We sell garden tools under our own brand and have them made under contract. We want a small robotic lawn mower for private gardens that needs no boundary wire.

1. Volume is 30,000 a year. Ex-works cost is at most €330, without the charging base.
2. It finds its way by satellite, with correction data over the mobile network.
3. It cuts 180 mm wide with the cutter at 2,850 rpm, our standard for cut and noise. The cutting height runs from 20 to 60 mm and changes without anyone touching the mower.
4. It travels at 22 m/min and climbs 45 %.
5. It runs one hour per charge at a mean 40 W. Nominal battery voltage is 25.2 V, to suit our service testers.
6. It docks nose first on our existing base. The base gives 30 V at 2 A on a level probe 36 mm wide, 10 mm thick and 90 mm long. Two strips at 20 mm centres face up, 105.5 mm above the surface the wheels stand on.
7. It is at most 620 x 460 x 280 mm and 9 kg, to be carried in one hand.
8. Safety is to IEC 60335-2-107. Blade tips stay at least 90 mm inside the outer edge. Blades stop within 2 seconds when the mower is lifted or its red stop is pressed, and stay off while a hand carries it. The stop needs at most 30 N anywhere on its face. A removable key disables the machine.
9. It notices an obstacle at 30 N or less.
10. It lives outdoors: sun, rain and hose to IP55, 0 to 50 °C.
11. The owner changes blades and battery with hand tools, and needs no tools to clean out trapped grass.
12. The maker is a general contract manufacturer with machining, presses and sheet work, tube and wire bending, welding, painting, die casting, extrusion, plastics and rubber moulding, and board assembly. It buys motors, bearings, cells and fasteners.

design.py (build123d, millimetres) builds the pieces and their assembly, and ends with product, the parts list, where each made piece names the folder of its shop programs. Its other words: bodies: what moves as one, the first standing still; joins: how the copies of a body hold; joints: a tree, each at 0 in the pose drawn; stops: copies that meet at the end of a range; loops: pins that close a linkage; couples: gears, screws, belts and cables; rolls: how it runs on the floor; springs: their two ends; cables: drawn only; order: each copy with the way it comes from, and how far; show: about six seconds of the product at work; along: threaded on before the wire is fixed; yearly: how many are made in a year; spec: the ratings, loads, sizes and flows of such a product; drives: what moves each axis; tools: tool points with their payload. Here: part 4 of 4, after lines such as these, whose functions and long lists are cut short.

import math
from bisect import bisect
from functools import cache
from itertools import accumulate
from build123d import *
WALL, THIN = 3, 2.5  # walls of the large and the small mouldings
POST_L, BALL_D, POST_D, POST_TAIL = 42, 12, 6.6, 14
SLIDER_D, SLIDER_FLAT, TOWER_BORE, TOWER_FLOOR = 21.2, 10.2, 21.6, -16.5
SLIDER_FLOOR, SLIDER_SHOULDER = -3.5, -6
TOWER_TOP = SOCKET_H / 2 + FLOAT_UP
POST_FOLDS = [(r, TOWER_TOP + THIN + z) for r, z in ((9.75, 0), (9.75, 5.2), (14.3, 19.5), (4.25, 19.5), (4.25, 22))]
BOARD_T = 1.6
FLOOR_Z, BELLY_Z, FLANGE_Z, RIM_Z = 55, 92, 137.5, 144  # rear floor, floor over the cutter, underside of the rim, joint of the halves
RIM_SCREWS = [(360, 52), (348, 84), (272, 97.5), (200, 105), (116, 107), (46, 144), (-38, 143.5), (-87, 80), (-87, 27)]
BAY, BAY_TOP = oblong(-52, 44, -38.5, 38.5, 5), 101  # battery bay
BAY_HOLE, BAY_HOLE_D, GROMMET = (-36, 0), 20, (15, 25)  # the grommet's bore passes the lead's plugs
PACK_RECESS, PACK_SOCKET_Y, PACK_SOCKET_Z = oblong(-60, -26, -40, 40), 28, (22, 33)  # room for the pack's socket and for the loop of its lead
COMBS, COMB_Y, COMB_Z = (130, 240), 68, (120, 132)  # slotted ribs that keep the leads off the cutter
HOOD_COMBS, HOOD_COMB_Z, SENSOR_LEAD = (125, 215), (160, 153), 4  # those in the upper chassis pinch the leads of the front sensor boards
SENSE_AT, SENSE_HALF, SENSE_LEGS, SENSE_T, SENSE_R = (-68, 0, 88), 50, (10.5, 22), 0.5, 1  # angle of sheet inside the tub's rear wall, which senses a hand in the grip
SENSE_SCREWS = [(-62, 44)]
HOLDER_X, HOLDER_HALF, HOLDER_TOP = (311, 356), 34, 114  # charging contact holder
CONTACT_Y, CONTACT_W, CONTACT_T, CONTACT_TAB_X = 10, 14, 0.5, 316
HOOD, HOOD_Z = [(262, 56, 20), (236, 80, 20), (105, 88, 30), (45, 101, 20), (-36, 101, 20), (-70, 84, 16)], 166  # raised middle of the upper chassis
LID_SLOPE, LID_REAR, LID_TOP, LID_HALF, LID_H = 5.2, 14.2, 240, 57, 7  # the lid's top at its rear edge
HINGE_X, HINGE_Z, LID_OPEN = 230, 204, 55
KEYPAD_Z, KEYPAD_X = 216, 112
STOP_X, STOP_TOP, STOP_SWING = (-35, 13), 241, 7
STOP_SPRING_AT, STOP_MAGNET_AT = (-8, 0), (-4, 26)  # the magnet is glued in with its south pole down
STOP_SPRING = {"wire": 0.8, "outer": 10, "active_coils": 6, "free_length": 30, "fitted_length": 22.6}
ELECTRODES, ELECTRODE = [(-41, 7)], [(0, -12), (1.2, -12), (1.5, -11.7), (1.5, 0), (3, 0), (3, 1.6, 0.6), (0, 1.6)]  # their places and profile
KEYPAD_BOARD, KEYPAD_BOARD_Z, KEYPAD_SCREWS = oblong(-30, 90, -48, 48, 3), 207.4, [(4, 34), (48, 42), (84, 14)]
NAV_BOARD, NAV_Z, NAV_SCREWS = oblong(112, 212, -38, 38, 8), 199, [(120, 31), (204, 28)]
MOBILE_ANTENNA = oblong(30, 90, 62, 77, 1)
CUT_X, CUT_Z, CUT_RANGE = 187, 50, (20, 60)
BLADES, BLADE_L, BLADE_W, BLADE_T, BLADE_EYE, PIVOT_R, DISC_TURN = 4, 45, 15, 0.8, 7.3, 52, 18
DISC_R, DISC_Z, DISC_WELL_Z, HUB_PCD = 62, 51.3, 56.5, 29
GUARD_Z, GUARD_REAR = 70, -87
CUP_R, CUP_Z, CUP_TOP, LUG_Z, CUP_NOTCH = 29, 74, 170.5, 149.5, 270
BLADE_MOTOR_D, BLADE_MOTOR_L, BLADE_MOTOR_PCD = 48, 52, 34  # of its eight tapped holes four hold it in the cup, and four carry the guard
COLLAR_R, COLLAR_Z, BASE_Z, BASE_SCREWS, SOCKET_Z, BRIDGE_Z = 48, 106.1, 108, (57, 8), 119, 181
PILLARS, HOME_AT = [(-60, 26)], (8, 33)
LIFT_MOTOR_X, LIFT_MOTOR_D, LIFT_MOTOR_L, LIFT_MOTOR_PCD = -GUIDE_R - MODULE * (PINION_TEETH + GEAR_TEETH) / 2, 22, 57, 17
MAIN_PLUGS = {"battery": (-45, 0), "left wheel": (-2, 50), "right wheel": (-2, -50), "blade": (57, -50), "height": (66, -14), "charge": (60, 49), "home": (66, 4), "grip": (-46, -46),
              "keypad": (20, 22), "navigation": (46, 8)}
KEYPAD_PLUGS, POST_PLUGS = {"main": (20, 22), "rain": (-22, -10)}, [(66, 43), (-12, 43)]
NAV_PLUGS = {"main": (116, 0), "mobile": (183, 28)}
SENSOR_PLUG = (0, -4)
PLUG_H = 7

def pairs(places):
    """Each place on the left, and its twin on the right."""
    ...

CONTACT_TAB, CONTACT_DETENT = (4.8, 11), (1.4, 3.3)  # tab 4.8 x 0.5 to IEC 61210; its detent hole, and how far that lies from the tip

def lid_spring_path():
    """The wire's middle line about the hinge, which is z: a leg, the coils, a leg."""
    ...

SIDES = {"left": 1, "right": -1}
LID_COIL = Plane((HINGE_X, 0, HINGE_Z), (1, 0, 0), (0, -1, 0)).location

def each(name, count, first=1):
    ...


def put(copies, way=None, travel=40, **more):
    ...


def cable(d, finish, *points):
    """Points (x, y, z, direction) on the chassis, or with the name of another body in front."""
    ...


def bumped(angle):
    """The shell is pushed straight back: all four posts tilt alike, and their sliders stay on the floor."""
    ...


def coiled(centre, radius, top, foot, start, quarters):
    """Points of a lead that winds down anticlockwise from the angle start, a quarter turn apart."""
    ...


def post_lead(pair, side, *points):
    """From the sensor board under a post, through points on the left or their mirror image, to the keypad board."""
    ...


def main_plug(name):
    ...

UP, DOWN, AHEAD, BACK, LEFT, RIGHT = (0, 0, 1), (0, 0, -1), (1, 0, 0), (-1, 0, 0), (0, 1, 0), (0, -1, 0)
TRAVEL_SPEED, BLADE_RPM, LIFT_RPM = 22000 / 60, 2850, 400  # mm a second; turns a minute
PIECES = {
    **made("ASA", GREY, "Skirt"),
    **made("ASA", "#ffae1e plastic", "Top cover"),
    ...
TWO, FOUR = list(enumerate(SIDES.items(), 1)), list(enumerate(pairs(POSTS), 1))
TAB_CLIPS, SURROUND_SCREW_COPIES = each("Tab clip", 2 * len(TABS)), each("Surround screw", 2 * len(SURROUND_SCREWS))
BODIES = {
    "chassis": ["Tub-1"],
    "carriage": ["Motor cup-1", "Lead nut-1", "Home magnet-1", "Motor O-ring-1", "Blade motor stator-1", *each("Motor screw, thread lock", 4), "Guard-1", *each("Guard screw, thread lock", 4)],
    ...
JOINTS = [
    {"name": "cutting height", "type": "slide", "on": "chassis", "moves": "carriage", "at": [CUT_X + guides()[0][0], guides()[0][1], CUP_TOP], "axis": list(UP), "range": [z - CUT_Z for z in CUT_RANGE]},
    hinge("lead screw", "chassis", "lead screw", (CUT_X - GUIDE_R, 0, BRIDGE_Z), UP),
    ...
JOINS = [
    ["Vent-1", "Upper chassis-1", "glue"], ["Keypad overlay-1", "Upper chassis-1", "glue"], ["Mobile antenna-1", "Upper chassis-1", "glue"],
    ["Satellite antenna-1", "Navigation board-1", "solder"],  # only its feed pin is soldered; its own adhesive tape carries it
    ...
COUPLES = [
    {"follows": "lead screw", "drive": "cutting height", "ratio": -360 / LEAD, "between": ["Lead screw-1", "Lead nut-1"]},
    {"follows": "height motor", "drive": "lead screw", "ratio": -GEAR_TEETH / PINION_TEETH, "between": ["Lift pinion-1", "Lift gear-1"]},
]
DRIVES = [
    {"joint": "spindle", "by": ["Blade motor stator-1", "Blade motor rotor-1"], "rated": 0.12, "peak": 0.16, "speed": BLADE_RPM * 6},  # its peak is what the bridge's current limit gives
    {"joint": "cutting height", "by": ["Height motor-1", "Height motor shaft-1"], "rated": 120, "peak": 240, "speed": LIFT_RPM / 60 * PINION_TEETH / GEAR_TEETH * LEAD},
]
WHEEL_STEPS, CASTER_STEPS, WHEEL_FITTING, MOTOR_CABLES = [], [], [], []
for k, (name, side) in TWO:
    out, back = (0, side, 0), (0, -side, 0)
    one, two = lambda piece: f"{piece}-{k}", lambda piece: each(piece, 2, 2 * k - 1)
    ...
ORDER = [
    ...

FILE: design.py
    put("@bridge", UP, 80), put(each("Bridge screw", 2), UP), put("Lift gear-1", UP), put("Gear clip-1", UP), put("Sensor board-5", UP), put(each("Sensor board screw", 2, 9), UP),
    *WHEEL_STEPS,
    {"group": "holder", "steps": [put("Contact holder-1"), put(each("Charging contact", 2), UP)]}, put("@holder", DOWN), put(each("Holder screw", 2), DOWN, 50), put(each("Contact seal", 2), UP),
    put("Grommet-1", UP, 60), put("Main board-1", UP), put(each("Main board screw", 4), UP),
    {"group": "navigation", "steps": [put("Navigation board-1"), put("Satellite antenna-1", UP)]},
    {"group": "lid", "steps": [put("Lid-1"), put("Lid magnet-1", (-math.sin(math.radians(LID_SLOPE)), 0, -math.cos(math.radians(LID_SLOPE))))]},
    {"group": "stop button", "steps": [put("Stop button-1"), put("Stop magnet-1", DOWN)]},
    {"group": "key", "steps": [put("Safety key-1"), put("Key magnet-1", DOWN)]},
    *({"group": f"post {k}", "steps": [put(f"Post-{k}"), put(f"Post magnet-{k}", DOWN), put(f"Lower socket-{k}", DOWN), put(f"Slider-{k}", DOWN)]} for k, _ in FOUR),
    {"group": "upper chassis", "steps": [
        put("Upper chassis-1"), put(["Vent-1", "Keypad overlay-1", *each("Rain electrode", 2)], UP), put(["Mobile antenna-1", "Keypad board-1", *each("Sensor board", 4)], DOWN, 100), put("@navigation", DOWN, 100),
        put([*each("Keypad board screw", 6), *each("Navigation board screw", 4), *each("Sensor board screw", 8)], DOWN, 100),
        put("@key", UP), put(["Lid spring-1", "Stop spring-1"], UP), put("@stop button", UP), put("Stop pin-1", LEFT), put("Stop pin-2", RIGHT), put("@lid", path=[[2.5, 0, 0], [0, 0, 40]]), put("Lid pin-1", LEFT, 100),
        put(each("Slider spring", 4), UP, 60), *(put(f"@post {k}", UP, 60) for k, _ in FOUR), put(each("Post cap", 4), UP, 60), put(each("Cap screw", 8), UP), put(each("Post bellows", 4), UP, 60),
        put(each("Bellows tie", 4), in_place="tied")]},
    put("Rim gasket-1", UP, 80), put("@upper chassis", UP, 100), put(each("Rim screw", 2 * len(RIM_SCREWS)), DOWN, 100),
    {"group": "battery", "steps": [put("Battery-1"), put("Battery pad-1", UP)]}, put("@battery", DOWN, 60),
    {"group": "hatch", "steps": [put("Battery hatch-1"), put("Hatch gasket-1", UP)]}, put("@hatch", DOWN), put(each("Hatch screw", 4), DOWN),
    *CASTER_STEPS, *WHEEL_FITTING,
    put("Guard-1", DOWN), put(each("Guard screw, thread lock", 4), DOWN), put("Disc hub-1", DOWN), put("Hub screw, thread lock-1", DOWN),
    {"group": "disc", "steps": [put("Blade disc-1"), put(each("Blade insert", BLADES), DOWN), put(each("Blade", BLADES), DOWN), put(each("Blade screw, thread lock", BLADES), DOWN)]},
    put("@disc", DOWN), put(each("Disc screw, thread lock", 4), DOWN),
    {"group": "shell", "steps": [
        put("Skirt-1"), put("Top cover-1", UP, 160), put(TAB_CLIPS, DOWN, 200), put("Console surround-1", UP, 80), put(SURROUND_SCREW_COPIES, DOWN, 200), put(each("Upper socket", 4), DOWN, 200),
        put(each("Socket ring", 4), DOWN, 200), put("Rear panel-1", DOWN, 60), put(each("Panel screw", 4), DOWN, 160)]},
    put("@shell", UP, 220), put(["Nose strap-1", "Tail strap-1"], in_place="tied"),  # closed here, but threaded through the deck before the top cover goes on
]

# Supply rails, all from the main board:
#   25.2 V (29.4 V full) from the battery through an 8 A fuse and the main switch, 5.5 A peak: the bridges of the two wheel motors (limited to 1.1 A each), of the blade motor (2.5 A) and of the height motor (0.6 A)
#   30 V 2 A from the two charging contacts, through a diode and the charge switch to the battery
#   5 V 1 A from a step-down converter, which the battery or the charging contacts feed, so that a flat mower wakes in its base: the motors' Hall encoders and the navigation board
#   3.3 V 0.3 A from a regulator: controller, inertial sensor, grip sensor, keypad board and the five sensor boards
# The on key closes the main switch, and the controller holds it until it is switched off or the battery runs low.
# The battery has three cores (plus, thermistor, minus) and a plug of its own, with a loop in the bay that lets the pack come out. The charging contacts and rain electrodes take push-on receptacles, the grip's electrode a ring terminal.
# Each wheel motor and the blade motor has one eight-core cable (three phases, 5 V, ground, three Hall lines) to its own driver; the height motor has six cores (motor, encoder).
# The sensor boards (one under each post for lift and bump, one for the cutter's home) have four cores each. Those of the posts, and the rain electrodes, go to the keypad board.
# STOP, lid and safety key are Hall sensors on the keypad board. Their line gates all four drivers, and the controller reads it too.
# The controller enables the drivers only while the posts are seated, as learnt at the end of the line: with the shell off, their springs raise all four.
# A brushless motor whose driver is off has its three phases shorted: that stops the blades in under a second, and brakes the wheels on a slope.
# Only the leads of the keypad and navigation boards cross the chassis' joint; they lie in coils, so that the upper chassis can be set down beside the tub and unplugged.
PACK_LOOP = [(PACK_SOCKET_Y, FLOOR_Z + WALL + PACK_SOCKET_Z[1], UP), (21, 98, RIGHT), (14, 90, (0, -0.3, -1)), (4, 82, RIGHT), (-24, 82, RIGHT), (-31, 89, UP), (-24, 96, LEFT), (-7, 95, LEFT), (0, BAY_TOP + 1, UP)]  # y, z
CABLES = [
    *(cable(2, colour, *((BAY_HOLE[0] + aside, *point) for point in PACK_LOOP), (-48, aside, 120, BACK), (-62, aside, 136, UP), (-53.5, aside, 150, AHEAD), (MAIN_PLUGS["battery"][0], aside, *main_plug("battery")[2:]))
      for aside, colour in ((2.2, "red plastic"), (0, "white plastic"), (-2.2, "black plastic"))),
    *MOTOR_CABLES,
    cable(4, "black rubber", ("carriage", CUT_X, -6, CUP_Z + 3 + BLADE_MOTOR_L, UP), ("carriage", CUT_X, -27, LUG_Z + 4, RIGHT), ("carriage", CUT_X - 6, -52, LUG_Z + 1, (-0.6, -0.75, -0.3)),
          (COMBS[0], -COMB_Y, COMB_Z[0] + 2.1, BACK), (100, -68, 128, (-1, 0, 0.4)), (80, -68, 146, (-0.4, 0.2, 1)), (66, -58, 157, (-0.8, 0.6, 0)), main_plug("blade")),
    cable(4, "grey plastic", (CUT_X + LIFT_MOTOR_X, 0, BRIDGE_Z - LIFT_MOTOR_L, DOWN), (107, -4, 113, (-1, -0.4, 0)), (90, -14, 136, UP), (78, -14, 152, BACK), main_plug("height")),
    cable(SENSOR_LEAD, "grey plastic", (CUT_X + HOME_AT[0], HOME_AT[1] - 3 + SENSOR_PLUG[1], BRIDGE_Z + 12, RIGHT), (182, 13, 193, BACK), (150, 34, 193, (-1, 0.7, 0)), (120, 42, 184, (-1, -0.1, -0.5)), (88, 16, 160, (-1, -0.7, -0.4)), main_plug("home")),
    *(post_lead(0, side, (298, 36, 128, (-1, 0, 0.5)), (250, 48, 143, (-1, 0.5, 0.4)), *((x, COMB_Y, HOOD_COMB_Z[0] - SENSOR_LEAD / 2, BACK) for x in HOOD_COMBS[::-1]), (98, 60, 154, (-1, -0.6, 0)), (72, 43, 168, (-0.5, 0, 1)))
      for side in SIDES.values()),
    *(post_lead(1, side, (-6, 100, 139.5, (-0.5, -1, 0.2)), (-20, 80, 153, (-0.3, -1, 0.5)), (-16, 46, 166, (0.2, -0.5, 1))) for side in SIDES.values()),
    cable(1.2, "blue plastic", (SENSE_SCREWS[0][0], -SENSE_SCREWS[0][1] - 3.5, SENSE_AT[2] + SENSE_T + 0.6, RIGHT), (-63, -56, 100, UP), (-62, -50, 134, UP), (-54, -47, 148, AHEAD), main_plug("grip")),
    *(cable(2, colour, (CONTACT_TAB_X, side * CONTACT_Y, HOLDER_TOP + CONTACT_TAB[1], UP), (306, side * CONTACT_Y + 2, 135, BACK), *((x, COMB_Y + side, COMB_Z[0] + 1.1, BACK) for x in COMBS[::-1]),
            (86, 51 + 2 * side, 141, (-1, -0.2, 0.8)), (68 + 2 * side, 49 + side, 151, BACK), (MAIN_PLUGS["charge"][0] + 2 * side, *main_plug("charge")[1:])) for side, colour in ((1, "red plastic"), (-1, "black plastic"))),
    cable(4, "grey plastic", (*KEYPAD_PLUGS["main"], KEYPAD_BOARD_Z - PLUG_H, DOWN), *coiled((2, 0), 27, 186, 158, 90, 11), main_plug("keypad")),
    cable(4, "grey plastic", (NAV_PLUGS["main"][0] - 3, 0, NAV_Z + BOARD_T + 2.4, BACK), (98, 10, 196, (-0.7, 0.7, -0.3)), *coiled((70, 0), 27, 192, 170, 90, 8), (50, 16, 162, (-0.5, -0.7, -0.6)), main_plug("navigation")),
    *(cable(1, "blue plastic", (x, y, KEYPAD_Z - 12, DOWN), (-32, (y + KEYPAD_PLUGS["rain"][1]) / 2, 192, AHEAD), (KEYPAD_PLUGS["rain"][0], KEYPAD_PLUGS["rain"][1] + y / 7, KEYPAD_BOARD_Z - PLUG_H, UP)) for x, y in pairs(ELECTRODES)),
    cable(1.2, "black plastic", (MOBILE_ANTENNA[1][0] - 4, MOBILE_ANTENNA[0][1] + 2, HOOD_Z - WALL - 1.6, RIGHT), (92, 52, 161, (0.5, -1, 0)), (99, 45, 172, (0.3, 0, 1)), (112, 44, 198, (0.6, 0, 1)), (126, 42, 205, AHEAD), (172, 39, 204, (1, -0.2, 0)), (*NAV_PLUGS["mobile"], NAV_Z + BOARD_T + 1.8, RIGHT)),
]

product = {
    "name": "Robotic lawn mower",
    "yearly": 30000,
    "pieces": PIECES,
    "bodies": BODIES,
    "joins": JOINS,
    "joints": JOINTS,
    "stops": [{"joint": "lid", "at": LID_OPEN, "between": ["Lid-1", "Upper chassis-1"]}, {"joint": "stop", "at": STOP_SWING, "between": ["Stop button-1", "Upper chassis-1"]}],
    "loops": [{"between": ["shell", f"post {k}"], "type": "ball", "at": [x, y, z + POST_L], "axis": list(UP)} for k, (x, y, z) in FOUR[1:]],
    "couples": COUPLES,
    "drives": DRIVES,
    "tools": [{"on": "Blade disc-1", "at": [CUT_X, 0, DISC_WELL_Z], "payload_kg": 0}],
    "rolls": {"along": list(AHEAD), "wheels": [wheel for k, (name, _) in TWO for wheel in ([f"{name} wheel", f"Tread-{k}"], [f"{name} caster", f"Caster plain shell-{k}", f"Caster screw shell-{k}"])]},
    "springs": [
        {"copy": "Stop spring-1", "from": ["chassis", [*STOP_SPRING_AT, KEYPAD_Z]], "to": ["stop button", [*STOP_SPRING_AT, KEYPAD_Z + STOP_SPRING["fitted_length"]]]},
        {"copy": "Lid spring-1", "from": ["chassis", list((LID_COIL * Pos(lid_spring_path()[0] @ 0)).position)], "to": ["lid", list((LID_COIL * Pos(lid_spring_path()[2] @ 1)).position)]},
        *({"copy": f"Slider spring-{k}", "from": ["chassis", [x, y, z + TOWER_FLOOR]], "to": [f"slider {k}", [x, y, z + SLIDER_SHOULDER]]} for k, (x, y, z) in FOUR),
        {"copy": "Cutter bellows-1", "from": ["chassis", [CUT_X, 0, BASE_Z]], "to": ["carriage", [CUT_X, 0, GUARD_Z + THIN]]},
        *({"copy": f"Post bellows-{k}", "from": ["chassis", [x, y, z + TOWER_TOP + THIN]], "to": [f"post {k}", [x, y, z + POST_FOLDS[-1][1]]]} for k, (x, y, z) in FOUR),
    ],
    "cables": CABLES,
    "order": ORDER,
    "show": [
        {"move": {"cutting height": CUT_RANGE[0] - CUT_Z, "spindle": -720}, "seconds": 1.2},
        {"move": {"roll": 500, "spindle": -3600}, "seconds": 2.2, "steady": True},
        {"move": {**bumped(5), "spindle": -3960}, "seconds": 0.4},
        {"move": {**bumped(0), "roll": 400, "left swivel": 60, "right swivel": 60, "cutting height": CUT_RANGE[1] - CUT_Z}, "seconds": 1.2},
        {"move": {"stop": STOP_SWING}, "seconds": 0.3},
        {"move": {"lid": LID_OPEN}, "seconds": 0.9},
    ],
    "spec": {"size": [560, 413, 252], "grams": 8100, "volts": 25.2, "watts": 40, "run_hours": 1, "ip": 55, "use": "outdoor", "celsius": [0, 50], "rpm": BLADE_RPM},
}
